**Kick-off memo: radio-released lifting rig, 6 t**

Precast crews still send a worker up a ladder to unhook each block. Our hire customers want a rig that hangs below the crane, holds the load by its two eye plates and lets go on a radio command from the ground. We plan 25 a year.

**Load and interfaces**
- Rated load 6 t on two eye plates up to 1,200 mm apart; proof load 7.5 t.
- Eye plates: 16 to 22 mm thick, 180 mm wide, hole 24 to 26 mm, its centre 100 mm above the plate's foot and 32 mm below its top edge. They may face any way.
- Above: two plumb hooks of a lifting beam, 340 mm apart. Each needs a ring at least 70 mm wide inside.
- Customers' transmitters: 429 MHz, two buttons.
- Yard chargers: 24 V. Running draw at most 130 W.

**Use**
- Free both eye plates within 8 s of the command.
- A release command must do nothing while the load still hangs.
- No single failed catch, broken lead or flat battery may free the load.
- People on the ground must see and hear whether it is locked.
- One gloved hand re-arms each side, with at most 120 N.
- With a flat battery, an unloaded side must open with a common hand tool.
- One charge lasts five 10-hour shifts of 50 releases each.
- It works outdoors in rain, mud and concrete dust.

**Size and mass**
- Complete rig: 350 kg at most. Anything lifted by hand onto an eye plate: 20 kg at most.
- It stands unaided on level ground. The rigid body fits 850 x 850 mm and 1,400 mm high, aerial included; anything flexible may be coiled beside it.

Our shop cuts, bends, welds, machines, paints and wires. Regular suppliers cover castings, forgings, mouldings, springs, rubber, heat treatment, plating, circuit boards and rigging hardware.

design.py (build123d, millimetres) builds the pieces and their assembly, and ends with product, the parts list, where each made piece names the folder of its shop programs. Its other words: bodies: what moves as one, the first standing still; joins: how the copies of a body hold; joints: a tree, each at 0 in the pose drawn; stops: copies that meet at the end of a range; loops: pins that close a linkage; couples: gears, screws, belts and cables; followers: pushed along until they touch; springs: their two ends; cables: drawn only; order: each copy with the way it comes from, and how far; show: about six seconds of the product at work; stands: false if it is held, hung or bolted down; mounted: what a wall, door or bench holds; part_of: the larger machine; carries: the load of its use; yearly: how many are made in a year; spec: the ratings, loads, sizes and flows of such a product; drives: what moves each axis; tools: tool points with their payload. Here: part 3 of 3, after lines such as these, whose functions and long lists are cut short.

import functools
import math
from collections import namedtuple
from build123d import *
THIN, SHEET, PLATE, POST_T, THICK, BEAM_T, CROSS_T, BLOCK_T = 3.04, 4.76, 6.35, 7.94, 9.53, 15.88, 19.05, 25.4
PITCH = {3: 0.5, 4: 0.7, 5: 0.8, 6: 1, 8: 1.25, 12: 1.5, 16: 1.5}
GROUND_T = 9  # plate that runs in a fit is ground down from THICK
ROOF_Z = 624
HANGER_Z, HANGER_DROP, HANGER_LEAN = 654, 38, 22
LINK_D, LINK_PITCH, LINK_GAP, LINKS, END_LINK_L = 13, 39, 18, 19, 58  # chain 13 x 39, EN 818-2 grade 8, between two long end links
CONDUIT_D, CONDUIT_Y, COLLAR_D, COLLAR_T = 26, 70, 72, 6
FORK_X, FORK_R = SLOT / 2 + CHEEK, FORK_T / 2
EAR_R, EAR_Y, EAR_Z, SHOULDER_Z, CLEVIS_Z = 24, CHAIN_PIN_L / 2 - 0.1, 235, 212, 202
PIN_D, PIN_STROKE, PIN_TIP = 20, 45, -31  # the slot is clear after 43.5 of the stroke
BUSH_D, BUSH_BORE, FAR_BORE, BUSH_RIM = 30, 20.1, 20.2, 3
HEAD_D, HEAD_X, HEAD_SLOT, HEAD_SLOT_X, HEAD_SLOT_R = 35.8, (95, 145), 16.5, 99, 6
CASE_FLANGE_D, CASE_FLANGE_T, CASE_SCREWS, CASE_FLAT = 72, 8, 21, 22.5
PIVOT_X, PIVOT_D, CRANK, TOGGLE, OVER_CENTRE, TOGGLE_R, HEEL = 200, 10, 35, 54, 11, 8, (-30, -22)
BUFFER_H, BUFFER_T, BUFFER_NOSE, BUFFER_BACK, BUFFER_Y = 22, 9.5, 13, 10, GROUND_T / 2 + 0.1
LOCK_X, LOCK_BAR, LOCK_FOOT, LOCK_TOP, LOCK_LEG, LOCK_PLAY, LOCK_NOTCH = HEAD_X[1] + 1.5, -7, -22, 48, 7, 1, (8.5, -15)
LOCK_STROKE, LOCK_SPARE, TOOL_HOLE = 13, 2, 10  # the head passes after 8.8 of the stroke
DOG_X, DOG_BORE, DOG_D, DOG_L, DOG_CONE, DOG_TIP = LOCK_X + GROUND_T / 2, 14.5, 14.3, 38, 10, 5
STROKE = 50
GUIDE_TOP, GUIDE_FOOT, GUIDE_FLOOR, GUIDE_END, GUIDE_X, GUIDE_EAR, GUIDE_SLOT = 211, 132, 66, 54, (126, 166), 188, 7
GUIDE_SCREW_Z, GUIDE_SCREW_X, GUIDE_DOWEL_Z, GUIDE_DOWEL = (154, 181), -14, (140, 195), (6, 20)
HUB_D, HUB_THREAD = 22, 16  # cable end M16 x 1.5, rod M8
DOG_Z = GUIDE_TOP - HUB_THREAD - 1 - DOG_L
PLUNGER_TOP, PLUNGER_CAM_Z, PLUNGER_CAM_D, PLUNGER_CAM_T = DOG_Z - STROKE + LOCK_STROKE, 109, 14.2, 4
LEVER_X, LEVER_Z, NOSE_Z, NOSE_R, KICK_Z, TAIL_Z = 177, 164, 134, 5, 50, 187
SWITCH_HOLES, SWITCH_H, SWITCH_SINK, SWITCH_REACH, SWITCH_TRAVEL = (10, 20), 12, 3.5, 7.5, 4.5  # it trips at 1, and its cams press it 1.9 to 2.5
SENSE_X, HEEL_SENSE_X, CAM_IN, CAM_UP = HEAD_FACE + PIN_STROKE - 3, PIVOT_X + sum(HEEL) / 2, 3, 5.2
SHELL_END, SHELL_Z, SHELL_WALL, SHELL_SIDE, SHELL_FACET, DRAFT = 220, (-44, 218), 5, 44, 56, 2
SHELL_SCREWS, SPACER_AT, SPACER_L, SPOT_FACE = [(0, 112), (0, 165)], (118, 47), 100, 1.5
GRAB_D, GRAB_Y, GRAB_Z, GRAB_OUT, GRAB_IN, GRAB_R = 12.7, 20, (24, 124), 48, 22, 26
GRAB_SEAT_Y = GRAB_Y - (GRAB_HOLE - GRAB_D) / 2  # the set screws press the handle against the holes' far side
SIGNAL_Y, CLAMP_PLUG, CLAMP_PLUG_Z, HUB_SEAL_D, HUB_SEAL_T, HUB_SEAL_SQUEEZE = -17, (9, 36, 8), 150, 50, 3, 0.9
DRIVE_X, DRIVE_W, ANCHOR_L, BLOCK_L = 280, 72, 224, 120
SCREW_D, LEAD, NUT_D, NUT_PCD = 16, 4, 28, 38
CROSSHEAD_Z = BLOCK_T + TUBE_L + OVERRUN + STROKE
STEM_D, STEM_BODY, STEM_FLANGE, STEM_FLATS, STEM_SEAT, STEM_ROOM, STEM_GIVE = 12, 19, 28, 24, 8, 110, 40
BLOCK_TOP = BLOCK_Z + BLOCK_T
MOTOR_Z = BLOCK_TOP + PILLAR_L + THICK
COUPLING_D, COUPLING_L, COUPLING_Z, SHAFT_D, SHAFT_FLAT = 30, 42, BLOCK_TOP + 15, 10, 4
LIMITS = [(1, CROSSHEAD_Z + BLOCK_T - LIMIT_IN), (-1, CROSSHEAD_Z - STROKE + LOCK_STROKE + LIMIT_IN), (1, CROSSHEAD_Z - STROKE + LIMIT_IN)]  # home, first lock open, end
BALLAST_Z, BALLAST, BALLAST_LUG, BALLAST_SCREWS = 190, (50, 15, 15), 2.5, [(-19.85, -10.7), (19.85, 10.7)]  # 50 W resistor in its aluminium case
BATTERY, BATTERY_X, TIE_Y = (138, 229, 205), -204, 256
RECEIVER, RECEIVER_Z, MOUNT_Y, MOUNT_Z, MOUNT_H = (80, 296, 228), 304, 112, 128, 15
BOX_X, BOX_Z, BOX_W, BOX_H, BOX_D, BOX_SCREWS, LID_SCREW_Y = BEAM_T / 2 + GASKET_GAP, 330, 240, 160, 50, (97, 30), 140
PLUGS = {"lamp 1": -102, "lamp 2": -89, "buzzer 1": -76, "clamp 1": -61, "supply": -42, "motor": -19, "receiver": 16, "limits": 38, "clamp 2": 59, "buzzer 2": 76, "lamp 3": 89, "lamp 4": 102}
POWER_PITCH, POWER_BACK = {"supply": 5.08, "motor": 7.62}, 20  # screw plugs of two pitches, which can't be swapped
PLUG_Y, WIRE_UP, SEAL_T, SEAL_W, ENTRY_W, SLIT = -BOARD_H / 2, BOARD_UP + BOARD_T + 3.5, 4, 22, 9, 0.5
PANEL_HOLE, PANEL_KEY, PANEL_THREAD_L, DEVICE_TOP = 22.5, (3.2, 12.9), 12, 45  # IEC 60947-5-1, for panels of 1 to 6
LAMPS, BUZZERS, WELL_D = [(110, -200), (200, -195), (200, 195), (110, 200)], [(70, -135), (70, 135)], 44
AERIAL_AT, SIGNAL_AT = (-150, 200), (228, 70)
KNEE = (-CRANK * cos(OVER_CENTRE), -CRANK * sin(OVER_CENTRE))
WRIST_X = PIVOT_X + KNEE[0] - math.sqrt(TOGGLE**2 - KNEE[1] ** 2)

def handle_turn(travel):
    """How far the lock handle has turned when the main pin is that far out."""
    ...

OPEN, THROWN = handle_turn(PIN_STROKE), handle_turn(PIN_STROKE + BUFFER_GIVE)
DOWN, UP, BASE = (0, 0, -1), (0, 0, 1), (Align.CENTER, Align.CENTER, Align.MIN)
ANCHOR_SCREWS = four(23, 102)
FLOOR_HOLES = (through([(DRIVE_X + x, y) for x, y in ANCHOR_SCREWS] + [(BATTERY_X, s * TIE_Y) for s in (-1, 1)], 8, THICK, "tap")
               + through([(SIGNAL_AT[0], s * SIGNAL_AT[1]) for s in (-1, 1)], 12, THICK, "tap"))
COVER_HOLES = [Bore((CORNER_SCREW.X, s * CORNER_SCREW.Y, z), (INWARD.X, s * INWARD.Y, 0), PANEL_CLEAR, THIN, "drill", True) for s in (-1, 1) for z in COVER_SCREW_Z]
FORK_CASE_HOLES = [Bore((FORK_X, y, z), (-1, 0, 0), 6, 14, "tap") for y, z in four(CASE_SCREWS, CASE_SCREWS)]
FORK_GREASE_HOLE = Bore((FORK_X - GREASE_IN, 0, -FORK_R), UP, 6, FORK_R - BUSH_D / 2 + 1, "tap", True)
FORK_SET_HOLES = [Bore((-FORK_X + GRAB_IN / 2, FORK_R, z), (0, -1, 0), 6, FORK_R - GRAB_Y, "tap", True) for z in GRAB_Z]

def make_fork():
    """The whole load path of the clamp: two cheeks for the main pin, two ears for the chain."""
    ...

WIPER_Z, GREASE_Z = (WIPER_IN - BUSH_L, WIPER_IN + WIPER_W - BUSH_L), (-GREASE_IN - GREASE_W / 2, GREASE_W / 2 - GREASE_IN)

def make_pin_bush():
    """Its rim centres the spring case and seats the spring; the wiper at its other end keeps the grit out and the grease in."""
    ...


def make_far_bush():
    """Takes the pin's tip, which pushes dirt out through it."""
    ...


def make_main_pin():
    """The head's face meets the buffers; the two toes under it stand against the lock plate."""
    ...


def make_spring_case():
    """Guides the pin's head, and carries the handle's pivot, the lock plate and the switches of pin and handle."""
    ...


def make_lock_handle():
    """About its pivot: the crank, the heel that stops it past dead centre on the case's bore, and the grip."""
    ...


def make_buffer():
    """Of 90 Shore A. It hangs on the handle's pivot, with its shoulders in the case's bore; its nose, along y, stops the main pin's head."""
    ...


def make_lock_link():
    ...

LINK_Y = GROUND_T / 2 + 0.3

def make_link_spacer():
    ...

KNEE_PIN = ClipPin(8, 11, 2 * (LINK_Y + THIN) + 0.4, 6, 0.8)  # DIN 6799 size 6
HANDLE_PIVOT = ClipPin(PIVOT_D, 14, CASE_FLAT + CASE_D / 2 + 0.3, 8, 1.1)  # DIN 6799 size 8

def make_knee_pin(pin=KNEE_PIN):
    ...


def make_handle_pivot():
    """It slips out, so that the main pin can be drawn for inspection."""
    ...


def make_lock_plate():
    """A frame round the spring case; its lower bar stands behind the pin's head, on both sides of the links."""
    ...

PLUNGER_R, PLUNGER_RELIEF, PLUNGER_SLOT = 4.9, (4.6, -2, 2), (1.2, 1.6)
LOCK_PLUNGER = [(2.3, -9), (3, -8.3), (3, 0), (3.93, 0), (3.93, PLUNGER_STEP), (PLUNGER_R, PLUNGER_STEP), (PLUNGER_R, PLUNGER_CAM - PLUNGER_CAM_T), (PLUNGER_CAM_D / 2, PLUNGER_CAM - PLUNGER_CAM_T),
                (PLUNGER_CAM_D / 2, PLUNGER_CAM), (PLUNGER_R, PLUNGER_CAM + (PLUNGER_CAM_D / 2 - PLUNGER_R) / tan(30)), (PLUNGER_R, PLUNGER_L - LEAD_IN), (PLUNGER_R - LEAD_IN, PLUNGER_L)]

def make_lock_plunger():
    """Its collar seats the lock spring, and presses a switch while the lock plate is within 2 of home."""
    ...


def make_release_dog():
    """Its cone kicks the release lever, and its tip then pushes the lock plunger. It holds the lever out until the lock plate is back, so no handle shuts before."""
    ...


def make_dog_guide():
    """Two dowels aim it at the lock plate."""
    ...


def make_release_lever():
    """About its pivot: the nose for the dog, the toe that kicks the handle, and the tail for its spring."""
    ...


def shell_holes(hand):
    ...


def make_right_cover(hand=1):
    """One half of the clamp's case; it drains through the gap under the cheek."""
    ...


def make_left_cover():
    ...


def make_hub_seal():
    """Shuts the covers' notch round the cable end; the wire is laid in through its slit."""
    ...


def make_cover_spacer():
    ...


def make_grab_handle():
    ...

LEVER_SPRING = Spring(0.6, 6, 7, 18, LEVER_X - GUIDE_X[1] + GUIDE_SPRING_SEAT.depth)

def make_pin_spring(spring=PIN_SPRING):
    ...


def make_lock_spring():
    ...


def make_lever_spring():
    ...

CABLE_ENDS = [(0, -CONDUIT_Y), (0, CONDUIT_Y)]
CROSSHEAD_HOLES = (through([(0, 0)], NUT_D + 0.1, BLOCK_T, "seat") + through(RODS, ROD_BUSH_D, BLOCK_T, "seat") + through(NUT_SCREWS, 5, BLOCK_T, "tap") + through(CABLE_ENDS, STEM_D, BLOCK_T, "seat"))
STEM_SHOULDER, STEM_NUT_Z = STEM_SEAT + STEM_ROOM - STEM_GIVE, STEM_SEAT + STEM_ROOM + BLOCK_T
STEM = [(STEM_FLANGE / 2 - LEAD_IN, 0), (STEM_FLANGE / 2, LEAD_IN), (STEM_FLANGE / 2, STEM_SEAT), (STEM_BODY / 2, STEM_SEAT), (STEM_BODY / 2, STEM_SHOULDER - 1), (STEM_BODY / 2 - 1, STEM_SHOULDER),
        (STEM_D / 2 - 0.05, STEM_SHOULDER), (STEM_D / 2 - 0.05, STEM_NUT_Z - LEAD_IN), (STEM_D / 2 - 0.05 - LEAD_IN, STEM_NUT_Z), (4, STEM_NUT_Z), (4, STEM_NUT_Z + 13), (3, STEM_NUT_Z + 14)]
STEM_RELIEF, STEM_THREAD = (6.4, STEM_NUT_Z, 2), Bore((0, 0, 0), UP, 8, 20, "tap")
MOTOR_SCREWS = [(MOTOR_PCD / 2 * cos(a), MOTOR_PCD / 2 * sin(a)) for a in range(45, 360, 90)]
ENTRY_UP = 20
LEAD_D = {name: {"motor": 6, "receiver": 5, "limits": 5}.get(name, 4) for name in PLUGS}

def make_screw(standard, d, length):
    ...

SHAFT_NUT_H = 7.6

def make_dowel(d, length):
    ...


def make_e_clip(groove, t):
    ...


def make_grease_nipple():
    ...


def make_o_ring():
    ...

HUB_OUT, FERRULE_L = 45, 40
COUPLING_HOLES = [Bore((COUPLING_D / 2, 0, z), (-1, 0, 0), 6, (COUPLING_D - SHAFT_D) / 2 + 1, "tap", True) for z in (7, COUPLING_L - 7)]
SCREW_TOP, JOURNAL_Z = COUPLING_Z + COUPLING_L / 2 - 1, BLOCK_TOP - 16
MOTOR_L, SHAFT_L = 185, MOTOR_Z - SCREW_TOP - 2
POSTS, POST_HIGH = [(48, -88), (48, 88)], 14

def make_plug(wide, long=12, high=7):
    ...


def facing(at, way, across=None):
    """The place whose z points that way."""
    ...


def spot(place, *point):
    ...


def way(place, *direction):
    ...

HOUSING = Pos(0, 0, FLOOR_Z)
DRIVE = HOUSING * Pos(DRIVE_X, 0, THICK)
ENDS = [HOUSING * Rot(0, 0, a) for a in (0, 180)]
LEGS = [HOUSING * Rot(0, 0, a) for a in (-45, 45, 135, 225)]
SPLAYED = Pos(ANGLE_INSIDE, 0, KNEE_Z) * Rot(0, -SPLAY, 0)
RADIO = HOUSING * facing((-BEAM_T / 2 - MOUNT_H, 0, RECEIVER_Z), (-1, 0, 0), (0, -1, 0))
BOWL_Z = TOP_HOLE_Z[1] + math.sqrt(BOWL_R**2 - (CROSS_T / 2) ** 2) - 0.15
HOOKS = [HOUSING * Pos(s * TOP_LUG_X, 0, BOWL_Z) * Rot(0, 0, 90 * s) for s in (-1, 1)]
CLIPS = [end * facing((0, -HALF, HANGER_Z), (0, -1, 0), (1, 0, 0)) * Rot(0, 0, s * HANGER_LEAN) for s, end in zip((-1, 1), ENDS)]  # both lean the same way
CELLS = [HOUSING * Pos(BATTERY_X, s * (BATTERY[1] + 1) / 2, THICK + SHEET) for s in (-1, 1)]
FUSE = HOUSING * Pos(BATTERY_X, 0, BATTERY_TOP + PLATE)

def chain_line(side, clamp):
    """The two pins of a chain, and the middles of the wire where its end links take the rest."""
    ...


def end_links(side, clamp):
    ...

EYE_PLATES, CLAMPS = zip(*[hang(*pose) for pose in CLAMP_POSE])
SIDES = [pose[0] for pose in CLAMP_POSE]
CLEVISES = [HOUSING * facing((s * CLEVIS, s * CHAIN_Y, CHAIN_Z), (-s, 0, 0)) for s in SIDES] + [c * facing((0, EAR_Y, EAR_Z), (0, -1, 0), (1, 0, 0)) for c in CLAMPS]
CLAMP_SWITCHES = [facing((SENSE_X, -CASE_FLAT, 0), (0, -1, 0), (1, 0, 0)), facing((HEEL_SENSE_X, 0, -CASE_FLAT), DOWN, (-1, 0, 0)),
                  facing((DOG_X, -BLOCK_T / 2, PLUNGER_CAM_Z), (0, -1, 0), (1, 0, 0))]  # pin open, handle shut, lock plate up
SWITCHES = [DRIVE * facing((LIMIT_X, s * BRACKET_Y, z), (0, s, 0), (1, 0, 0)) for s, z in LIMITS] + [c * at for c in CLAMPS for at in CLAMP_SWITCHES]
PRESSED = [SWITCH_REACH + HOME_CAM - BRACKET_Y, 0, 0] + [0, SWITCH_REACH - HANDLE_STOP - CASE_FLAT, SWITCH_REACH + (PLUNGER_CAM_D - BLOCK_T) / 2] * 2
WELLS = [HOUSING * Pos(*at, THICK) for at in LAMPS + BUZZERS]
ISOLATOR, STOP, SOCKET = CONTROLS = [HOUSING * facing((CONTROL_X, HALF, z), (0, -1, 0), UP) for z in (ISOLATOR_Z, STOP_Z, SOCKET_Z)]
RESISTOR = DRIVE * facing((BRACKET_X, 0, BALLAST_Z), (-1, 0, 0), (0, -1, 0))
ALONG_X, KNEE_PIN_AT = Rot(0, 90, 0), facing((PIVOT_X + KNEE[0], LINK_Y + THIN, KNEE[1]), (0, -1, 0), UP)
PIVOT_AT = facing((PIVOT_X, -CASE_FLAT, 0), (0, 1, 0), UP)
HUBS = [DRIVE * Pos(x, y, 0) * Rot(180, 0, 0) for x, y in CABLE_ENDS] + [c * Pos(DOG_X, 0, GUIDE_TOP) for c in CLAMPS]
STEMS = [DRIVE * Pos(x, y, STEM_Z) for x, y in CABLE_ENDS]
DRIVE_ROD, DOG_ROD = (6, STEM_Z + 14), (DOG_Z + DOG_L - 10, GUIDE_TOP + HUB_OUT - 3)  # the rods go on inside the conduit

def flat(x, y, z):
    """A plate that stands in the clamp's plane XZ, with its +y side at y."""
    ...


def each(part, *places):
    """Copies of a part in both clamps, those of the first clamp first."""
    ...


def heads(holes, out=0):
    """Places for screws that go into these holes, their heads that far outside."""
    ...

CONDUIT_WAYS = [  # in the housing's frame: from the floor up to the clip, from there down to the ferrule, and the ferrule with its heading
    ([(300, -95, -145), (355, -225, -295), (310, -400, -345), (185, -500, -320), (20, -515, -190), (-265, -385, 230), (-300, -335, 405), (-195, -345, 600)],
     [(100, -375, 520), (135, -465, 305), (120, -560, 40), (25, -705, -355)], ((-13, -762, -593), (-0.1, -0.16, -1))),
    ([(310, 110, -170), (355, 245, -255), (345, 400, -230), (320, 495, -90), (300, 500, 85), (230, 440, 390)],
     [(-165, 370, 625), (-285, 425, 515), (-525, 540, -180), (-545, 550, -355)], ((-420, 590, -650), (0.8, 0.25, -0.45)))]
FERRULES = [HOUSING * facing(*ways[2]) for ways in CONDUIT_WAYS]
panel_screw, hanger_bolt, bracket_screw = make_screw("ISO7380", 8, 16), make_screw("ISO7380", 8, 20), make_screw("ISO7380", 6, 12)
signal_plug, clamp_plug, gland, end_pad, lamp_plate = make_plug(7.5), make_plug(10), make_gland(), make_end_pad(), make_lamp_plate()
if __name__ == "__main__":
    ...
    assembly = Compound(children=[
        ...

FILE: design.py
        *[HOUSING * Pos(SIGNAL_AT[0], s * SIGNAL_AT[1], THICK) * gland for s in SIDES],  # Gland
        *each(make_fork()),  # Fork
        *each(make_pin_bush(), facing((FORK_X, 0, 0), (1, 0, 0), DOWN)),  # Pin bush
        *each(make_far_bush(), facing((-FORK_X, 0, 0), (-1, 0, 0))),  # Far bush
        *each(make_o_ring(), Pos(FORK_X + sum(WIPER_Z) / 2, 0, 0) * ALONG_X),  # Wiper ring
        *each(make_grease_nipple(), *heads([FORK_GREASE_HOLE])),  # Grease nipple
        *each(make_spring_case()),  # Spring case
        *each(make_screw("ISO4762", 6, 20), *heads(FORK_CASE_HOLES, CASE_FLANGE_T)),  # Case screw
        *each(make_pin_spring(), Pos(FORK_X + BUSH_RIM, 0, 0) * ALONG_X),  # Pin spring
        *each(make_main_pin()),  # Main pin
        *each(make_dowel(8, 32), flat(WRIST_X, 16, 0)),  # Wrist pin
        *each(make_link_spacer(), flat(WRIST_X, LINK_Y, 0)),  # Link spacer
        *each(make_lock_link(), *[flat(WRIST_X, y, 0) * Rot(0, 0, math.degrees(math.asin(KNEE[1] / TOGGLE))) for y in (LINK_Y + THIN, -LINK_Y)]),  # Lock link
        *each(make_knee_pin(), KNEE_PIN_AT),  # Knee pin
        *each(make_e_clip(KNEE_PIN.groove, 0.7), KNEE_PIN_AT * Pos(0, 0, KNEE_PIN.grip + 0.05)),  # Knee clip
        *each(make_lock_handle(), flat(PIVOT_X, GROUND_T / 2, 0)),  # Lock handle
        *each(make_handle_pivot(), PIVOT_AT),  # Handle pivot
        *each(make_e_clip(HANDLE_PIVOT.groove, 1), PIVOT_AT * Pos(0, 0, HANDLE_PIVOT.grip + 0.05)),  # Pivot clip
        *each(make_buffer(), *[flat(PIVOT_X, y, 0) * Rot(0, 0, 90) for y in (BUFFER_Y + BUFFER_T, -BUFFER_Y)]),  # Buffer
        *each(make_lock_plate(), facing((LOCK_X, 0, 0), (1, 0, 0), (0, 1, 0))),  # Lock plate
        *each(make_lock_plunger(), Pos(DOG_X, 0, LOCK_TOP)),  # Lock plunger
        *each(make_lock_spring(), Pos(DOG_X, 0, GUIDE_FLOOR)),  # Lock spring
        *each(make_dog_guide()),  # Dog guide
        *each(make_dowel(*GUIDE_DOWEL), *[Pos(EAR_R - GUIDE_DOWEL[1] / 2, 0, z) * ALONG_X for z in GUIDE_DOWEL_Z]),  # Guide dowel
        *each(make_plug(*CLAMP_PLUG), flat(DOG_X, -BLOCK_T / 2, CLAMP_PLUG_Z)),  # Clamp connector
        *each(make_screw("ISO4762", 8, 55), *[facing((GUIDE_SCREW_X, 0, z), (-1, 0, 0)) for z in GUIDE_SCREW_Z]),  # Guide screw
        *each(make_release_dog(), Pos(DOG_X, 0, DOG_Z)),  # Release dog
        *each(make_dowel(8, DOG_ROD[1] - DOG_ROD[0]), Pos(DOG_X, 0, DOG_ROD[0])),  # Dog rod
        *each(make_release_lever(), flat(LEVER_X, PLATE / 2, LEVER_Z)),  # Release lever
        *each(make_dowel(6, 24), flat(LEVER_X, 12, LEVER_Z)),  # Lever pivot
        *each(make_lever_spring(), Pos(LEVER_X - LEVER_SPRING.fitted, 0, TAIL_Z) * ALONG_X),  # Lever spring
        *each(make_right_cover()),  # Right cover
        *each(make_left_cover()),  # Left cover
        *each(make_hub_seal(), Pos(DOG_X, 0, SHELL_Z[1] - HUB_SEAL_SQUEEZE)),  # Hub seal
        *each(make_cover_spacer(), flat(SPACER_AT[0], SPACER_L / 2, SPACER_AT[1])),  # Cover spacer
        *each(panel_screw, *heads(shell_holes(1)[1] + shell_holes(-1)[1], -SPOT_FACE)),  # Clamp screw
        *each(make_grab_handle(), facing((-FORK_X + GRAB_IN - 1, GRAB_SEAT_Y, GRAB_Z[0]), (0, 1, 0), (-1, 0, 0))),  # Grab handle
        *each(make_screw("ISO4026", 6, 10), *heads(FORK_SET_HOLES, GRAB_SEAT_Y + GRAB_D / 2 + 10 - FORK_R)),  # Grab screw
    ])


# ================================================================ product
ORANGE, YELLOW, ZINC, BLACK = "#f7960f paint", "#ffd000 paint", "zinc steel", "blackened steel"
S235, S355, ALLOY, CASE_STEEL, FREE = "mild steel S235", "structural steel S355", "alloy steel 42CrMo4", "case-hardening steel 16MnCr5", "free-cutting steel 11SMnPb30"
MADE = {
    **{name: (S235, ORANGE) for name in ("Floor", "Roof", "Right post", "Left post", "Leg post", "Splayed leg", "Foot plate", "Leg rib", "Brace", "End panel", "Control panel", "Service cover", "Battery tray", "Lamp plate")},
    **{name: (S355, ORANGE) for name in ("Load beam", "Cross beam", "Chain lug")},
    **{name: (S235, ZINC) for name in ("Cable anchor", "Bearing block", "Crosshead", "Bearing retainer", "Motor plate", "Switch bracket", "Battery bar", "Control box", "Control lid")},
    **{name: (FREE, ZINC) for name in ("Pillar", "Spring stem", "Cover spacer", "Link spacer")},
    **{name: ("spring steel", "spring steel") for name in ("Pin spring", "Lock spring", "Lever spring", "Overload spring")},
    **{name: ("rubber EPDM", "black rubber") for name in ("Cover gasket", "Box gasket", "Cable seal", "Hub seal", "Conduit collar")},
    **{name: ("foam", "black foam") for name in ("Lid pad", "End pad")}, "Roof seal": ("foam", "light grey foam"),
    **{name: ("aluminium A356", YELLOW) for name in ("Right cover", "Left cover")},
    "Fork": (ALLOY, YELLOW), "Main pin": (ALLOY, "steel"), "Chain pin": (ALLOY, ZINC), "Knee pin": (ALLOY, BLACK), "Handle pivot": (ALLOY, BLACK),
    **{name: (CASE_STEEL, BLACK) for name in ("Pin bush", "Far bush", "Release dog")},
    **{name: ("steel C45", BLACK) for name in ("Lock link", "Lock plate", "Release lever", "Spring case")}, "Lock handle": (S355, YELLOW), "Grab handle": (S235, YELLOW),
    "Dog guide": ("aluminium 6061-T6", "grey anodised aluminium"), "Guide rod": ("hardened shaft steel", "steel"), "Guide bush": ("phosphor bronze", "bronze"),
    "Lock plunger": ("stainless steel 304", "stainless steel"), **{name: ("acetal (POM)", "white plastic") for name in ("Stop sleeve", "Stop tube")}, "Control board": ("FR4", "green plastic"),
    "Buffer": ("rubber NBR", "black rubber")}

STANDARD = {
    "ISO7380 M8x16": ["Cover screw", "End screw", "Clamp screw"], "ISO7380 M8x20": ["Hanger bolt"], "ISO7380 M6x12": ["Bracket screw"], "ISO7380 M6x16": ["Box screw", "Lid screw"],
    "ISO4762 M8x35": ["Anchor screw"], "ISO4762 M8x25": ["Rod screw"], "ISO4762 M8x55": ["Guide screw"], "ISO4762 M6x20": ["Case screw"], "ISO4762 M6x90": ["Pillar screw"],
    "ISO4762 M5x20": ["Nut screw", "Motor screw"], "ISO4762 M4x10": ["Retainer screw", "Fuse screw"], "ISO4762 M3x12": ["Switch screw"], "ISO7045 M3x6": ["Board screw", "Resistor screw"],
    "ISO4026 M6x8": ["Coupling screw"], "ISO4026 M6x10": ["Grab screw"], "ROD M8x240": ["Tie rod"], "ISO7040 M8": ["Hanger nut", "Tie nut", "Stem nut"], "ISO7040 M6": ["Mount nut"],
    "ISO7040 M12": ["Chain pin nut"], "ISO7089 M12": ["Chain pin washer"], "ISO7089 M8": ["Cover washer", "Stem washer"], "ISO7089 M6": ["Box washer"],
    "ISO4032 M8": ["Rod nut"], "ISO4035 M12x1": ["Aerial nut"], "STANDOFF M3x10": ["Standoff"],
    "ISO2338 8x32": ["Wrist pin"], "ISO2338 6x24": ["Lever pivot"], "ISO2338 6x20": ["Guide dowel"], "DIN6799 6": ["Knee clip"], "DIN6799 8": ["Pivot clip"], "ORING 20x2": ["Wiper ring"], "GLAND M12": ["Gland"],
    "BEARING 6000": ["Foot bearing inner", "Foot bearing outer"]}


def thread(d, pitch, start, end, male=True):
    return {"male": male, "d": d, "pitch": pitch, "from": list(start), "to": list(end)}


def bought(name, finish, material, grams=None, *threads, **more):
    return {"bought": name, "finish": finish, "material": material, **({"grams": grams} if grams else {}), **({"threads": list(threads)} if threads else {}), **more}


SLING = "grade 80 sling leg 5.3 t: master link, coupling link and latched eye hook"
SCREW_SET, MOTOR = "lead screw Tr16x4 with machined ends and bronze flange nut", "DC motor with planetary gearbox 24 V 80 W, 20:1, 150 rpm, 4 N m, IP54"
DRIVE_END, CLAMP_END = [f"push-pull cable, 60 mm stroke, {end} end: swivel hub M16x1.5, M8 rod" for end in ("drive", "clamp")]
MICROSWITCH, PANEL_THREAD, HUB = "sealed long-travel plunger microswitch IP67 30 V 2 A", thread(22, 1.5, (0, 0, 0), (0, 0, PANEL_THREAD_L)), thread(16, 1.5, (0, 0, 0), (0, 0, -HUB_THREAD))
UNITS = {
    "Eye plate": bought("eye plate of the load, on its foot", "grey paint", "steel", prop=True),
    **{name: bought(SLING, YELLOW, "steel") for name in ("Hook", "Hook latch", "Coupling link", "Master link")},
    **{name: bought("grade 80 chain 13 x 39, 19 links and two end links", ZINC, "steel") for name in ("Chain link", "End link")},
    "Conduit clip": bought("cushioned P-clip 27 mm", ZINC, "steel", 35),
    "Lead screw": bought(SCREW_SET, "steel", "steel", 360, thread(12, 1, (0, 0, BLOCK_TOP), (0, 0, BLOCK_TOP + 10))),
    "Lead nut": bought(SCREW_SET, "bronze", "bronze", 190),
    "Screw shim": bought("support washer DIN 988 12 x 17 x 2", "steel", "steel"),
    "Screw nut": bought("self-locking shaft nut GUK M12x1", ZINC, "steel", 9, thread(12, 1, (0, 0, 0), (0, 0, SHAFT_NUT_H), False)),
    "Gearmotor": bought(MOTOR, "black paint", "steel", 2500, *[thread(5, 0.8, (x, y, 0), (x, y, 13), False) for x, y in MOTOR_SCREWS]),
    "Motor shaft": bought(MOTOR, "steel", "steel"),
    **{f"Thrust bearing {part}": bought("angular-contact ball bearing 7001 A 2RS, of a matched pair, back to back", "steel", "steel") for part in ("inner", "outer")},  # 8 kN along the screw
    "Coupling": bought("jaw coupling 30 x 42, bores 10, 7.5 N m", "aluminium", "aluminium", 65, *[thread(6, 1, h.at, (SHAFT_D / 2, 0, h.at[2]), False) for h in COUPLING_HOLES]),
    "Motor resistor": bought("wirewound resistor 2 ohm 50 W in an aluminium case", "gold anodised aluminium", "aluminium", 32),
    "Switch": bought(MICROSWITCH, "black plastic", "plastic", 12),
    "Switch plunger": bought(MICROSWITCH, "red plastic", "plastic", 1),
    "Drive cable end": bought(DRIVE_END, "#8d8f8c paint", "steel", None, HUB),
    "Drive rod": bought(DRIVE_END, "stainless steel", "stainless steel", 40, thread(8, 1.25, (0, 0, DRIVE_ROD[1] - DRIVE_ROD[0]), (0, 0, DRIVE_ROD[1] - DRIVE_ROD[0] - 30))),
    "Clamp cable end": bought(CLAMP_END, ZINC, "steel", None, HUB),
    "Dog rod": bought(CLAMP_END, "stainless steel", "stainless steel", 30, thread(8, 1.25, (0, 0, 0), (0, 0, 11))),
    "Ferrule": bought("crimp ferrule 26 mm", "brass", "brass"),
    "Battery": bought("sealed lead-acid battery 12 V 50 Ah", "dark grey plastic", "plastic", 15500),
    "Fuse holder": bought("covered blade-fuse holder with fuse 32 V 7.5 A", "black plastic", "plastic", 50),
    "Receiver": bought("429 MHz radio receiver 24 V 2 W, two relay outputs", "light grey paint", "aluminium", 3000),
    "Receiver mount": bought("rubber bobbin mount 20 x 15, M6 studs", "black rubber", "steel", 18, thread(6, 1, (0, 0, 0), (0, 0, -12)), thread(6, 1, (0, 0, MOUNT_H), (0, 0, MOUNT_H + 13))),
    "Aerial": bought("429 MHz whip aerial", "black plastic", "plastic", 60, thread(12, 1, (0, 0, 0), (0, 0, -18))),
    **{name: bought(f"JST XH {ways}-way side-entry header with plug", "white plastic", "plastic", ways / 2) for name, ways in (("Signal plug", 2), ("Clamp plug", 3), ("Receiver plug", 5), ("Limit plug", 6))},
    "Power plug": bought("MSTB 2-way header with screw plug, pitch 5.08, 12 A, 2.5 mm2", "green plastic", "plastic", 5),
    "Motor plug": bought("GMSTB 2-way header with screw plug, pitch 7.62, 12 A, 2.5 mm2", "green plastic", "plastic", 6),
    "Clamp connector": bought("sealed 3-way wire-to-wire connector JST JWPF on an adhesive holder", "white plastic", "plastic", 4),
    "Lamp": bought("LED beacon lamp 12 V 0.6 W, 22 mm panel mount with gasket, IP65", "#ffb81c plastic", "plastic", 70, PANEL_THREAD),
    "Buzzer": bought("buzzer 12 V 0.3 W, 22 mm panel mount with gasket, IP65", "black plastic", "plastic", 30, PANEL_THREAD),
    "Isolator": bought("key isolator switch 24 V 20 A, 22 mm panel mount with gasket, IP65", "black plastic", "plastic", 70, PANEL_THREAD),
    "Stop button": bought("latching stop button with guard collar 24 V 16 A, 22 mm panel mount with gasket, IP65", "dark red plastic", "plastic", 80, PANEL_THREAD),
    "Charging socket": bought("capped charging socket 24 V 10 A, 22 mm panel mount with gasket, IP65", "black plastic", "plastic", 40, PANEL_THREAD),
    "Panel nut": bought("panel nut M22x1.5", "nickel", "brass", 15, thread(22, 1.5, (0, 0, 0), (0, 0, 5), False)),
    "Grease nipple": bought("flush grease nipple DIN 3405 A M6", ZINC, "steel", 2, thread(6, 1, (0, 0, 0), (0, 0, -6)))}
PIECES = {**{name: {"folder": name.lower().replace(" ", "_"), "material": m, "finish": f} for name, (m, f) in MADE.items()},
          **{name: {"bought": size} for size, names in STANDARD.items() for name in names}, **UNITS}
for name in ("Cover screw", "End screw"):
    PIECES[name]["finish"] = "#c9770c paint"
PIECES["Clamp screw"]["finish"] = "#d98a00 paint"
PIECES["Floor"]["threads"] = [thread(h.d, PITCH[h.d], h.at, (*h.at[:2], 0), False) for h in FLOOR_HOLES]
PIECES["Crosshead"]["threads"] = [thread(h.d, PITCH[h.d], h.at, (*h.at[:2], 0), False) for h in CROSSHEAD_HOLES if h.kind == "tap"]
PIECES["Lock plunger"]["threads"] = [thread(6, 1, (0, 0, PLUNGER_RELIEF[1]), (0, 0, LOCK_PLUNGER[0][1]))]
PIECES["Lock plate"]["threads"] = [thread(6, 1, (0, LOCK_TOP, GROUND_T / 2), (0, LOCK_TOP - 10, GROUND_T / 2), False)]
PIECES["Spring stem"]["threads"] = [thread(8, 1.25, (0, 0, STEM_NUT_Z + STEM_RELIEF[2]), (0, 0, STEM[-1][1])), thread(8, 1.25, (0, 0, 0), (0, 0, STEM_THREAD.depth), False)]


def one(names, k=1):
    return [f"{name}-{k}" for name in names.split(", ")]


def some(names, count, first=1):
    return [f"{name}-{k}" for name in names.split(", ") for k in range(first, first + count)]


def own(names, count, k):
    """The copies in clamp k of pieces that each clamp has count of."""
    return some(names, count, (k - 1) * count + 1)


def put(copies, source=None, travel=60, **more):
    return {"put": [copies] if isinstance(copies, str) else copies, **({"from": source, "travel": travel} if source is not None else {}), **more}


def group(name, *steps):
    return {"group": name, "steps": list(steps)}


def joint(name, kind, on, moves, at, axis, span=None, **more):
    return {"name": name, "type": kind, "on": on, "moves": moves, "at": at, "axis": axis, **({"range": span} if span else {}), **more}


PX, NX, PY, NY = (1, 0, 0), (-1, 0, 0), (0, 1, 0), (0, -1, 0)
FRAME = one("Floor, Roof, Load beam, Cross beam, Battery tray") + some("Right post, Left post, Lamp plate", 2) + some("Chain lug, Leg post, Splayed leg, Foot plate, Leg rib, Brace", 4)
BODIES = {
    "rigging": some("Hook, Hook latch, Coupling link, Master link", 2),  # each link swings in the next, and the latches on their springs
    "housing": FRAME + one("End panel, Control panel, Cable anchor, Foot bearing outer, Bearing block, Bearing retainer, Motor plate, Gearmotor, Switch bracket, Motor resistor, Battery bar, "
                           "Fuse holder, Receiver, Aerial, Aerial nut, Control box, Control board, Power plug, Motor plug, Receiver plug, Limit plug, Cable seal, Control lid, Lid pad, "
                           "Isolator, Stop button, Charging socket")
    + some("Service cover, Roof seal, Conduit clip, Hanger bolt, Hanger nut, Chain pin, Chain pin washer, Chain pin nut, Guide rod, Stop tube, Stop sleeve, Thrust bearing outer, "
           "Resistor screw, Drive cable end, Conduit collar, Battery, Tie rod, Tie nut, Fuse screw, Clamp plug, Buzzer, Gland, End pad, Box gasket", 2)
    + some("Cover gasket, Anchor screw, Rod screw, Retainer screw, Pillar, Pillar screw, Motor screw, Bracket screw, Receiver mount, Mount nut, Box screw, Lid screw, Lamp", 4)
    + some("Switch", 3) + some("Switch screw, Standoff, Board screw, Signal plug", 6) + some("Box washer", 8) + some("Panel nut", 9) + some("End screw", 10) + some("Cover screw, Cover washer", 12),
    "crosshead": one("Crosshead, Lead nut") + some("Guide bush, Overload spring", 2) + some("Nut screw", 4),
    **{f"stem {k}": one("Spring stem, Stem washer, Stem nut, Drive rod, Rod nut", k) for k in (1, 2)},
    "lead screw": one("Lead screw, Foot bearing inner, Screw shim, Screw nut, Coupling, Motor shaft") + some("Thrust bearing inner, Coupling screw", 2),
    **{f"switch {k}": one("Switch plunger", k) for k in range(1, len(SWITCHES) + 1)}}
KICK = handle_turn(LOCK_X - HEAD_X[1] - 0.05)  # kicked over dead centre, the handle stands here, with the pin's head against the lock plate
CLEAR = 200
SWITCH_ON = ["housing"] * 3 + ["clamp 1"] * 3 + ["clamp 2"] * 3
SWITCH_CAMS = ["Crosshead-1"] * 3 + [copy for k in (1, 2) for copy in one("Main pin, Lock handle, Lock plunger", k)]
BOARD_PLUGS = some("Signal plug", 6) + some("Clamp plug", 2) + one("Power plug, Motor plug, Receiver plug, Limit plug")
JOINTS = [
    joint("swing", "hinge", "rigging", "housing", spot(HOUSING, 0, 0, BOWL_Z), PX, [-15, 15], slack=True),  # it also sways along x, with the slings
    joint("release", "slide", "housing", "crosshead", spot(DRIVE, 0, 0, CROSSHEAD_Z), DOWN, [0, STROKE], after={"handle 1": KICK, "handle 2": KICK}),
    joint("screw", "hinge", "housing", "lead screw", spot(DRIVE, 0, 0, JOURNAL_Z), UP),
    *[joint(f"switch {k + 1}", "slide", on, f"switch {k + 1}", at.position, way(at, *UP), [-z, SWITCH_TRAVEL - z]) for k, (on, at, z) in enumerate(zip(SWITCH_ON, SWITCHES, PRESSED))]]
COUPLES = [{"follows": "screw", "drive": "release", "ratio": 360 / LEAD, "between": ["Lead screw-1", "Lead nut-1"], "unit": True}]
FOLLOWERS = [{"joint": f"switch {k + 1}", "between": [f"Switch plunger-{k + 1}", cam], "toward": -1} for k, cam in enumerate(SWITCH_CAMS)]
STOPS = [{"joint": "release", "at": 0, "between": ["Crosshead-1", "Stop sleeve-1"]}, {"joint": "release", "at": STROKE, "between": ["Crosshead-1", "Stop tube-1"]}]
LOOPS, SPRINGS = [], []
JOINS = ([[post, f"Cover gasket-{k}", "glue"] for k, post in enumerate(("Left post-2", "Right post-1", "Left post-1", "Right post-2"), 1)]
         + [["Load beam-1", copy, "glue"] for copy in some("Box gasket", 2)] + [["Roof-1", copy, "glue"] for copy in some("Roof seal", 2)]
         + [["Floor-1", copy, "weld"] for copy in one("Load beam, Battery tray") + some("Right post, Left post, Lamp plate", 2) + some("Leg post, Brace", 4)]
         + [["Load beam-1", copy, "weld"] for copy in one("Cross beam, Roof") + some("Chain lug", 4)] + [["Roof-1", copy, "weld"] for copy in one("Cross beam") + some("Right post, Left post", 2)]
         + [[f"Splayed leg-{k}", copy, "weld"] for k in range(1, 5) for copy in one("Leg post, Foot plate, Leg rib, Brace", k)]  # MAG fillet welds throughout
         + [[*one(pair, k), "press"] for pair in ("Guide rod, Stop sleeve", "Guide rod, Stop tube", "Drive cable end, Conduit collar") for k in (1, 2)] + [["Crosshead-1", copy, "press"] for copy in some("Guide bush", 2)]
         + [["Lead screw-1", "Foot bearing inner-1", "press"], ["Cable anchor-1", "Foot bearing outer-1", "glue"]]  # it finds its height before the compound sets
         + [["Control box-1", "Cable seal-1", "glue"]] + [["Control lid-1", copy, "glue"] for copy in one("Lid pad") + some("End pad", 2)]
         + [["Control box-1", copy, "press"] for copy in some("Standoff", 6)]
         + [["Control board-1", copy, "solder"] for copy in BOARD_PLUGS]
         + [[*one(pair, k), "linked"] for pair in ("Hook, Coupling link", "Coupling link, Master link") for k in (1, 2)])
for k, (side, c) in enumerate(zip(SIDES, CLAMPS), 1):
    top_pin, top, low, low_pin, _ = chain_line(side, c)
    first, last = end_links(side, c)
    x, y, z = way(c, *PX), way(c, *PY), way(c, *UP)
    clamp = f"clamp {k}"
    BODIES |= {  # the ferrule is crimped on the conduit, and only follows the clamp
        f"top link {k}": one("End link", 2 * k - 1), f"chain {k}": own("Chain link", LINKS, k), f"low link {k}": one("End link", 2 * k), f"load {k}": one("Eye plate", k),
        clamp: one("Fork, Pin bush, Far bush, Wiper ring, Grease nipple, Spring case, Pin spring, Handle pivot, Pivot clip, Lock spring, Dog guide, Clamp connector, Lever pivot, Lever spring, "
                   "Right cover, Left cover, Cover spacer, Grab handle, Clamp cable end, Hub seal, Ferrule", k)
        + own("Guide dowel, Guide screw, Grab screw, Buffer", 2, k) + own("Case screw", 4, k) + own("Clamp screw", 6, k) + one("Chain pin, Chain pin washer, Chain pin nut", k + 2)
        + own("Switch", 3, k + 1) + own("Switch screw", 6, k + 1),
        f"pin {k}": one("Main pin, Wrist pin, Link spacer", k), f"link {k}": own("Lock link", 2, k) + one("Knee pin, Knee clip", k), f"handle {k}": one("Lock handle", k),
        f"lock {k}": one("Lock plate, Lock plunger", k), f"dog {k}": one("Release dog, Dog rod", k), f"lever {k}": one("Release lever", k)}
    JOINTS += [
        joint(f"chain swing {k}", "hinge", "housing", f"top link {k}", top_pin, PX, [-45, 45], slack=True),
        joint(f"chain sway {k}", "hinge", f"top link {k}", f"chain {k}", top, way(first, *PX), [-45, 45], slack=True),
        joint(f"clamp sway {k}", "hinge", f"chain {k}", f"low link {k}", low, way(last, *PX), [-45, 45], slack=True),
        joint(f"clamp swing {k}", "hinge", f"low link {k}", clamp, low_pin, y, [-45, 45], slack=True),
        joint(f"load {k}", "slide", clamp, f"load {k}", c.position, way(EYE_PLATES[k - 1], 0, side, 0), [0, CLEAR], comes_out=True, after={"release": STROKE, "handle 1": OPEN, "handle 2": OPEN}),
        joint(f"stem {k}", "slide", "crosshead", f"stem {k}", STEMS[k - 1].position, UP, [0, STEM_GIVE], after={"release": STROKE, "handle 1": KICK, "handle 2": KICK}),
        joint(f"dog {k}", "slide", clamp, f"dog {k}", spot(c, DOG_X, 0, DOG_Z), -z, [0, STROKE]),
        joint(f"lever {k}", "hinge", clamp, f"lever {k}", spot(c, LEVER_X, 0, LEVER_Z), -y, [0, 10]),
        joint(f"lock {k}", "slide", clamp, f"lock {k}", spot(c, DOG_X, 0, LOCK_TOP), -z, [0, LOCK_STROKE]),
        # Shut by hand with the drive at home; the pin spring holds it on its heel, past dead centre, and throws it open once both locks are off
        joint(f"handle {k}", "hinge", clamp, f"handle {k}", spot(c, PIVOT_X, 0, 0), y, [0, OPEN], holds_by="hand", after={f"lock {k}": LOCK_STROKE}),
        joint(f"link {k}", "hinge", f"handle {k}", f"link {k}", spot(c, PIVOT_X + KNEE[0], 0, KNEE[1]), y),
        joint(f"pin {k}", "slide", clamp, f"pin {k}", c.position, x, [-1.1, PIN_STROKE])]
    LOOPS += [{"between": [f"link {k}", f"pin {k}"], "at": spot(c, WRIST_X, 0, 0), "axis": y}]
    COUPLES += [{"follows": f"dog {k}", "drive": "release", "ratio": 1, "cable": True}]
    FOLLOWERS += [{"joint": f"lever {k}", "between": one("Release lever, Release dog", k), "toward": -1}, {"joint": f"lock {k}", "between": one("Lock plunger, Release dog", k), "toward": -1}]
    STOPS += [{"joint": f"handle {k}", "at": 0, "between": one("Lock handle, Spring case", k)}, {"joint": f"handle {k}", "at": OPEN, "between": [f"Main pin-{k}", f"Buffer-{2 * k}"]},
              {"joint": f"stem {k}", "at": 0, "between": [f"Stem washer-{k}", "Crosshead-1"]}, {"joint": f"stem {k}", "at": STEM_GIVE, "between": [f"Spring stem-{k}", "Crosshead-1"]}]
    SPRINGS += [{"copy": f"Pin spring-{k}", "from": [clamp, spot(c, FORK_X + BUSH_RIM, 0, 0)], "to": [f"pin {k}", spot(c, HEAD_X[0], 0, 0)]},
                {"copy": f"Lock spring-{k}", "from": [clamp, spot(c, DOG_X, 0, GUIDE_FLOOR)], "to": [f"lock {k}", spot(c, DOG_X, 0, PLUNGER_CAM_Z - PLUNGER_CAM_T)]},
                {"copy": f"Overload spring-{k}", "from": ["crosshead", spot(STEMS[k - 1], 0, 0, STEM_SEAT + STEM_ROOM)], "to": [f"stem {k}", spot(STEMS[k - 1], 0, 0, STEM_SEAT)]},
                {"copy": f"Lever spring-{k}", "from": [clamp, spot(c, LEVER_X - LEVER_SPRING.fitted, 0, TAIL_Z)], "to": [f"lever {k}", spot(c, LEVER_X, 0, TAIL_Z)]}]
    JOINS += ([[f"Fork-{k}", copy, "press"] for copy in one("Pin bush, Far bush", k) + own("Guide dowel", 2, k)]
              + [[*one(pair, k), "press"] for pair in ("Main pin, Wrist pin", "Dog guide, Lever pivot", "Clamp cable end, Hub seal")]
              + [[*one("Dog guide, Clamp connector", k), "glue"]]
              + [[*one(pair, k), "glue"] for pair in ("Release dog, Dog rod", "Lock plate, Lock plunger")])  # threadlocker


# ---------------------------------------------------------------- order of assembly
# The frame is painted once it is welded. Slides and pivots are greased, and every screw without a lock nut gets threadlocker
def frame_steps():
    steps = [put("Load beam-1"), put("Cross beam-1", path=[(0, 0, -300), (300, 0, 0)]), put(["Chain lug-1", "Chain lug-3"], NX), put(["Chain lug-2", "Chain lug-4"], PX),
             put("Floor-1", DOWN, 120), put("Battery tray-1", path=[(0, 0, 5), (-250, 0, 0)]), put(some("Lamp plate", 2), UP),
             put(some("Right post, Left post", 2), UP, 660), put("Roof-1", UP, 140)]
    for k, at in enumerate(LEGS, 1):
        inward = way(at, *NX)
        steps += [group(f"leg {k}", put(f"Splayed leg-{k}"), put(f"Leg rib-{k}", way(at * SPLAYED, *NX), 90), put(f"Foot plate-{k}", DOWN), put(f"Leg post-{k}", -inward, 180),
                        put(f"Brace-{k}", inward, 100)), put(f"@leg {k}", DOWN)]
    return steps


def drive_steps():
    return [
        group("drive",
              put("Cable anchor-1"), put(one("Foot bearing inner, Foot bearing outer"), UP), put(some("Guide rod", 2), UP), put(some("Rod screw", 2), DOWN), put(some("Stop tube", 2), UP, 240),
              group("slide", put("Crosshead-1"), put(some("Guide bush", 2), UP), put(one("Lead nut, Lead screw"), UP, 240), put(some("Nut screw", 4), UP, 130),
                    put(some("Overload spring", 2), DOWN), put(some("Spring stem", 2), DOWN, 170), put(some("Stem washer", 2), UP, 20), put(some("Stem nut", 2), UP, 20)), put("@slide", UP, 240),
              put(some("Stop sleeve", 2), UP, 100), put("Bearing block-1", UP, 80), put(some("Rod screw", 2, 3), UP),
              *[put(one("Thrust bearing inner, Thrust bearing outer", k), UP) for k in (1, 2)], put("Screw shim-1", UP), put("Screw nut-1", UP), put("Bearing retainer-1", UP),
              put(some("Retainer screw", 4), UP), put("Coupling-1", UP), put(some("Pillar", 4), UP, 90),
              group("motor", put(one("Gearmotor, Motor shaft")), put("Motor plate-1", DOWN), put(some("Motor screw", 4), DOWN)), put("@motor", UP),
              put(some("Pillar screw", 4), UP, 200), put(some("Coupling screw", 2), PX), put("Switch bracket-1", NX, 80), put(some("Bracket screw", 4), NX),
              put("Motor resistor-1", NX), put(some("Resistor screw", 2), NX),
              *[step for k, (s, _) in enumerate(LIMITS, 1) for step in (put(one("Switch, Switch plunger", k), (0, s, 0)), put(own("Switch screw", 2, k), (0, s, 0)))]),
        put("@drive", PX, 140), *[put(f"Anchor screw-{k}", path=[(0, 0, 45), (0, y / 3, 0), (120, 0, 0)]) for k, (_, y) in enumerate(ANCHOR_SCREWS, 1)],
        put(some("Conduit collar", 2), DOWN), put(some("Rod nut", 2), PX), *[put(one("Drive cable end, Drive rod", k), DOWN, 160) for k in (1, 2)]]


def electric_steps():
    return [
        *[put(copy, path=[(0, 0, -60), (0, -y, 0), (400, 0, 0)] if y * y < x * x * 1.2 else [(0, 0, -60), (0, 2 * y, 0)]) for copy, (x, y) in zip(some("Lamp", 4) + some("Buzzer", 2), LAMPS + BUZZERS)],
        put(some("Panel nut", 6), UP, 45), put(some("Gland", 2), UP, 20),
        put("Aerial-1", UP), put("Aerial nut-1", DOWN, 30),
        put(some("Box gasket", 2), PX), put(some("Box washer", 8), PX),
        group("box", put("Control box-1"), put(some("Standoff", 6), NX), put("Cable seal-1", DOWN)), put("@box", PX, 400), put(some("Box screw", 4), PX),
        group("board", put("Control board-1"), put(BOARD_PLUGS, PX)), put("@board", PX, 400), put(some("Board screw", 6), PX),
        group("lid", put("Control lid-1"), put("Lid pad-1", NX), put(some("End pad", 2), NX)), put("@lid", PX, 400), put(some("Lid screw", 4), PX),
        put(some("Receiver mount", 4), NX), put("Receiver-1", NX, 400), put(some("Mount nut", 4), NX, 20), put(some("Tie rod", 2), UP),
        put("Battery-1", path=[(0, 0, 60), (0, 110, 0), (-300, 0, 0)]), put("Battery-2", path=[(0, 0, 225), (0, -110, 0), (-300, 0, 0)]),
        put("Battery bar-1", path=[(0, 0, 30), (-200, 0, 0)]), put(some("Tie nut", 2), UP), put("Fuse holder-1", UP), put(some("Fuse screw", 2), UP)]


def clamp_steps(k):
    c = CLAMPS[k - 1]
    x, y, z = way(c, *PX), way(c, *PY), way(c, *UP)
    links, buffers, screws = own("Lock link", 2, k), own("Buffer", 2, k), own("Clamp screw", 6, k)
    return [
        put(f"Fork-{k}"), put(f"Pin bush-{k}", x), put(f"Far bush-{k}", -x), put(f"Wiper ring-{k}", x), put(f"Grease nipple-{k}", -z), put(own("Guide dowel", 2, k), x),
        put(f"Spring case-{k}", x), put(own("Case screw", 4, k), x, 190), put(f"Pin spring-{k}", x, 180), put(f"Lock plate-{k}", path=[z * -16, x * 80]),
        put(f"Dog guide-{k}", x), put(own("Guide screw", 2, k), -x, 100), put(f"Lock spring-{k}", z, 150), put(f"Lock plunger-{k}", z, 180),
        put(f"Lever spring-{k}", x), put(f"Release lever-{k}", x), put(f"Lever pivot-{k}", y), put(f"Eye plate-{k}", DOWN, 220),  # the plate only comes in use
        group(f"toggle {k}", put(f"Lock handle-{k}"), put(links[0], y), put(f"Knee pin-{k}", y), put(links[1], -y), put(f"Knee clip-{k}", -z),
              put(f"Link spacer-{k}", z), put(f"Main pin-{k}", -x), put(f"Wrist pin-{k}", y)),
        # The lock plate snaps up behind the head and holds the spring, so the pivot goes in without load
        put(f"@toggle {k}", x, 260, aside={copy: z * -LOCK_STROKE for copy in one("Lock plate, Lock plunger", k)}), put(buffers, x), put(f"Handle pivot-{k}", -y), put(f"Pivot clip-{k}", -z),
        *[step for n, at in enumerate(CLAMP_SWITCHES, 3 * k + 1) for step in (put(one("Switch, Switch plunger", n), way(c * at, *UP)), put(own("Switch screw", 2, n), way(c * at, *UP)))],
        put(f"Clamp connector-{k}", -y), put(f"Grab handle-{k}", -x), put(own("Grab screw", 2, k), y),
        group(f"cable {k}", put(one("Clamp cable end, Dog rod", k)), put(f"Hub seal-{k}", -z), put(f"Release dog-{k}", -z)), put(f"@cable {k}", z),
        group(f"cover {k}", put(f"Left cover-{k}"), put(f"Cover spacer-{k}", y), put(screws[5], -y)), put(f"@cover {k}", -y, 110), put(screws[3:5], -y),
        put(f"Right cover-{k}", y), put(screws[:3], y)]


def hanging_steps(k):
    top, low = [way(CLEVISES[n], *UP) for n in (k - 1, k + 1)]
    pinned = lambda n, axis: [put(f"Chain pin-{n}", -axis, 80), put(f"Chain pin washer-{n}", axis, 30), put(f"Chain pin nut-{n}", axis, 30)]
    links = [put(copy, in_place="threaded") for copy in own("Chain link", LINKS, k) + one("End link", 2 * k)]  # the chain comes welded, in one length
    return [put(f"End link-{2 * k - 1}", DOWN), *pinned(k, top), *links, group(f"clamp {k}", *clamp_steps(k)), put(f"@clamp {k}", way(CLAMPS[k - 1], *DOWN), 70),
            *pinned(k + 2, low), put(f"Ferrule-{k}", way(FERRULES[k - 1], *UP))]


def closing_steps():
    steps = [group("controls", put("Control panel-1"), put(one("Isolator, Stop button, Charging socket"), PY), put(some("Panel nut", 3, 7), NY))]
    for k, (end, panel) in enumerate(zip(ENDS, ("End panel-1", "@controls")), 1):
        y = way(end, *NY)
        steps += [put(panel, y), put(own("End screw", 5, k), y), put(f"Conduit clip-{k}", y), put(f"Hanger bolt-{k}", y), put(f"Hanger nut-{k}", -y, 30)]
    for k, end in enumerate(ENDS, 1):
        outward = [way(end, *-Vector(h.along)) for h in COVER_HOLES[::3]]
        steps += [put(f"Roof seal-{k}", DOWN, 20), *[put(gasket, out) for gasket, out in zip(own("Cover gasket", 2, k), outward)],
                  *[put(own("Cover washer", 3, 2 * k - 1 + n), out) for n, out in enumerate(outward)], put(f"Service cover-{k}", way(end, *PX), 140),
                  *[put(own("Cover screw", 3, 2 * k - 1 + n), out) for n, out in enumerate(outward)]]
    for k, at in enumerate(HOOKS, 1):
        steps += [put(one("Hook, Coupling link, Master link", k), path=[(0, 0, -3), way(at, -36, 0, 0), (0, 0, 200)], turn={"at": at.position, "axis": way(at, *PY), "angle": 85}), put(f"Hook latch-{k}", way(at, *PX))]
    return steps


ELECTRICS = electric_steps()
ORDER = frame_steps() + ELECTRICS + drive_steps() + hanging_steps(1) + hanging_steps(2) + closing_steps()


# ---------------------------------------------------------------- cables
def cable(d, finish, *points):
    return {"d": d, "finish": finish, "through": [list(p) for p in points]}


def inside(x, y, z, heading=DOWN):
    return "housing", spot(HOUSING, x, y, z), heading


def conduit(k):
    """From the cable end under the floor, round by the clip, to the ferrule and on to the clamp."""
    rising, falling, _ = CONDUIT_WAYS[k - 1]
    clip, ferrule, hub = CLIPS[k - 1], FERRULES[k - 1], HUBS[k + 1]
    fixed = {0: Vector(DOWN), len(rising) + 1: way(clip, *PX), len(rising) + len(falling) + 2: way(ferrule, *UP)}
    points = [spot(HUBS[k - 1], 0, 0, HUB_OUT), *[spot(HOUSING, *p) for p in rising], spot(clip, 0, -HANGER_DROP, CONDUIT_D / 2 + 3.6), *[spot(HOUSING, *p) for p in falling], ferrule.position]
    tangent = lambda n: ((points[n + 1] - points[n]).normalized() + (points[n] - points[n - 1]).normalized()).normalized()
    return [("housing" if n < len(points) - 1 else f"clamp {k}", p, fixed[n] if n in fixed else tangent(n)) for n, p in enumerate(points)] + [(f"clamp {k}", spot(hub, 0, 0, HUB_OUT), way(hub, *DOWN))]


def lead(name, *points, offset=0, finish="black rubber"):
    """A lead from its plug on the board, down through the seal, and on by these points."""
    y, x, low = PLUGS[name], BOX_X + ENTRY_UP, BOX_Z - BOX_H / 2
    return cable(LEAD_D[name], finish, inside(BOX_X + WIRE_UP, y + offset * POWER_PITCH["supply"] / 2, BOX_Z + PLUG_Y), inside(x, y + offset * 3.5, low + THIN),
                 inside(x, y + offset * 3.5, low - SEAL_T - 4), *points)


def terminal(at, dx=0, dy=0, leaving=False):
    return "housing", spot(at, dx, dy, DEVICE_TOP), way(at, *(UP if leaving else DOWN))


def post(cell, k, dx=0, heading=DOWN):
    return "housing", spot(CELLS[cell], POSTS[k][0] + dx, POSTS[k][1], BATTERY[2] + POST_HIGH), heading


def bridge(a, b, rise):
    """A wire that arches from one terminal to another."""
    return cable(4, RED, (a[0], a[1], -Vector(a[2])), (a[0], (a[1] + b[1]) / 2 - Vector(b[2]) * rise, (b[1] - a[1]).normalized()), b)


def switch_tail(n, leaving=False):
    return SWITCH_ON[n], spot(SWITCHES[n], -24.5, 0, SWITCH_H / 2), way(SWITCHES[n], *(NX if leaving else PX))


def ballast_tag(side, heading):
    return "housing", spot(RESISTOR, side * (BALLAST[0] / 2 + 10), 0, BALLAST[2] / 2), heading


# 24 V: two batteries in series, 7.5 A fuse, isolator, stop button, "supply" plug (12 A); 2.5 mm2. The charging socket lies behind the fuse. The stop button cuts everything.
# Motor, 24 V, 1.6 A in a release: enable relay K1, then the reversing relays K2 and K3 (16 A each), with the suppressor D6 across it; "motor" lead, 2 x 1.5 mm2.
# Its 2 ohm resistor holds start and stall to 7.1 A, which is 4 kN. It returns through the shunt R4, which the amplifier U4 reads; at 4.5 A (2.25 V) the controller drops K1. No brake: the lead screw locks itself.
# 12 V, 0.35 A, from U1: relay coils, four lamps (50 mA each) and two buzzers (25 mA each), switched by Q1 to Q8; one lead each.
# The release relay K2 has its coil in series with the receiver's two contacts ("receiver" lead, 24 V 0.1 A) and the end switch, and K3 with the home switch ("limits" lead),
# whatever the controller does. The controller U3 (5 V, 0.1 A, from U2) reads the two contacts, the "first lock" switch, and from each clamp "open" and "locked".
# "Locked" is the switches of handle and lock plate in series, so a broken wire reads as unlocked. A clamp that is neither open nor locked sounds the buzzers.
# If one is still locked when the crosshead passes "first lock", it is under load: the drive goes home before any lock plate has moved. It also goes home after every release.
RED, FUSE_UP, MOTOR_TAIL = "red rubber", 17, THICK + MOTOR_Z + MOTOR_L - 25
CABLES = [
    *[lead(name, terminal(at)) for name, at in zip(("lamp 1", "lamp 2", "lamp 3", "lamp 4", "buzzer 1", "buzzer 2"), WELLS)],
    lead("limits", inside(120, 70, 180, PX), switch_tail(0)), cable(3, "black rubber", switch_tail(0, True), inside(235, 96, 200), switch_tail(2)),
    cable(3, "black rubber", switch_tail(2, True), inside(215, 0, 150, NY), switch_tail(1)),
    lead("motor", inside(85, -40, 190, PX), inside(190, -70, 200, PX), ballast_tag(1, PY)),
    cable(6, "black rubber", ballast_tag(-1, PY), inside(215, 65, 260, UP), inside(200, 20, 440, UP), inside(DRIVE_X - 32, 0, MOTOR_TAIL, PX)),
    lead("receiver", inside(-15, PLUGS["receiver"], 150, NX), ("housing", spot(RADIO, -PLUGS["receiver"], -RECEIVER[2] / 2, RECEIVER[0] / 2), UP)),
    cable(5, "black rubber", ("housing", spot(RADIO, -60, RECEIVER[2] / 2, RECEIVER[0] / 2), UP), inside(*AERIAL_AT, ROOF_Z + PLATE - 18, UP)),
    bridge(post(0, 1), post(1, 0), 27),
    cable(4, RED, post(0, 0, heading=UP), inside(-178, -150, 280, PY), ("housing", spot(FUSE, 0, -23, FUSE_UP), PY)),
    cable(4, RED, ("housing", spot(FUSE, 0, 23, FUSE_UP), PY), inside(-190, 150, 285, (0.3, 1, 0.3)), inside(0, 235, 330, PX), inside(50, 232, 300, (1, 0, -1)), terminal(ISOLATOR, 0, 5)),
    bridge(terminal(ISOLATOR, 4.5), terminal(STOP, -4.5), 32), bridge(terminal(ISOLATOR, -4.5), terminal(SOCKET, 4.5), 32),
    lead("supply", inside(75, 0, 165, PY), inside(110, 190, 260, (0, 0.5, 1)), inside(90, 225, 350, (-0.3, 0.6, 1)), terminal(STOP, 4.5), offset=-1, finish=RED),
    lead("supply", inside(-15, -30, 150, NX), inside(-90, 40, 150, PY), inside(-119, 130, 170, PY), inside(-117, 195, 240, UP), inside(-135, 203, 268, NX), post(1, 1, 3), offset=1),
    cable(4, "black rubber", terminal(SOCKET, -4.5, leaving=True), inside(60, 130, 135, (-0.3, -1, 0)), inside(0, 45, 125, NX), inside(-112, 135, 150, PY), inside(-110, 200, 240, UP),
          inside(-135, 203, 280, NX), post(1, 1, -3))]
for k, (side, c) in enumerate(zip(SIDES, CLAMPS), 1):
    run, down = conduit(k), way(c, *DOWN)
    in_clamp = lambda *point, heading=DOWN: (f"clamp {k}", spot(c, *point), way(c, *heading))
    connector, beside = in_clamp(DOG_X, SIGNAL_Y, CLAMP_PLUG_Z), -CASE_FLAT - SWITCH_H / 2
    CABLES += [  # the sleeve carries the push-pull cable and the wire of the clamp's switches; from the ferrule on it is a spiral guard
        cable(CONDUIT_D, "#8d8f8c plastic", *run[:-1]), cable(CONDUIT_D, "#4b4c4e rubber", *run[-2:]),
        cable(4, "steel", ("crosshead", spot(DRIVE, *CABLE_ENDS[k - 1], DRIVE_ROD[0]), DOWN), *run, (f"dog {k}", spot(c, DOG_X, 0, DOG_ROD[1]), down)),
        lead(f"clamp {k}", inside(SIGNAL_AT[0], side * SIGNAL_AT[1], THICK + 28), inside(SIGNAL_AT[0], side * SIGNAL_AT[1], -4), *run[1:-1], in_clamp(DOG_X, SIGNAL_Y, GUIDE_TOP + HUB_OUT),
             in_clamp(DOG_X, SIGNAL_Y, GUIDE_TOP - 8), in_clamp(DOG_X, SIGNAL_Y, CLAMP_PLUG_Z + CLAMP_PLUG[1])),
        cable(3, "black rubber", connector, in_clamp(180, -24, 95), in_clamp(SENSE_X - 5, beside, 6)),
        cable(3, "black rubber", connector, in_clamp(DOG_X - 15, -19, PLUNGER_CAM_Z + 6)),
        cable(3, "black rubber", in_clamp(DOG_X + 4.5, -19, PLUNGER_CAM_Z, heading=PX), in_clamp(170, -34, 60), in_clamp(175, -39, -8), in_clamp(180, -6, beside, heading=PY))]

def sway(angle):
    return {"swing": angle, "chain swing 1": -angle, "chain swing 2": -angle, "chain sway 1": angle, "chain sway 2": angle}


LEG_LOAD = 32000  # 3 t on a leg that is 23 degrees off plumb
PULLS = [(low - top).normalized() for _, top, low, _, _ in map(chain_line, SIDES, CLAMPS)]  # the load pulls in line with its chain
product = {
    "name": "Radio-released lifting rig, 6 t", "yearly": 25, "pieces": PIECES, "bodies": BODIES, "joins": JOINS, "joints": JOINTS, "stops": STOPS, "loops": LOOPS,
    "couples": COUPLES, "followers": FOLLOWERS, "springs": SPRINGS, "cables": CABLES, "order": ORDER,
    "drives": [{"joint": "release", "by": ["Gearmotor-1", "Motor shaft-1"], "rated": 2000, "peak": 4000, "speed": 10, "brake": False}],
    "tools": [{"on": f"Fork-{k}", "at": c.position, "payload_kg": 3000} for k, c in enumerate(CLAMPS, 1)],
    "carries": [{"on": one("Fork", k), "newtons": LEG_LOAD, "way": pull} for k, pull in enumerate(PULLS, 1)]  # its share along the pin goes from the eye plate straight into a cheek
    + [{"on": one("Pin bush, Far bush", k), "newtons": LEG_LOAD, "way": way(c, *DOWN)} for k, c in enumerate(CLAMPS, 1)],
    "show": [*[{"move": sway(angle), "seconds": seconds} for angle, seconds in ((6, 0.7), (-6, 1.1), (0, 0.6))],
             {"move": {"release": 20}, "seconds": 0.8, "steady": True}, {"move": {"release": 34, "handle 1": KICK, "handle 2": KICK}, "seconds": 0.4, "steady": True},
             {"move": {"release": STROKE}, "seconds": 0.6, "steady": True}, {"move": {"handle 1": OPEN, "handle 2": OPEN}, "seconds": 0.6}, {"light": True, "seconds": 0.4},
             {"move": {"load 1": CLEAR, "load 2": CLEAR}, "seconds": 1.2}],
    "stands": False, "mounted": some("Master link", 2), "part_of": "crane",
    "spec": {"grams": 300000,
             "volts": 24, "watts": 130,
             "loads": [{"on": f"Main pin-{k}", "newtons": LEG_LOAD, "way": way(c, *DOWN), "at": spot(c, 0, 0, PIN_D / 2)} for k, c in enumerate(CLAMPS, 1)],
             "work": [{"drive": "release", "by": "motor", "out": f"lock {k}", "travel": LOCK_STROKE, "newtons": 170, "rated": 2000} for k in (1, 2)]}}
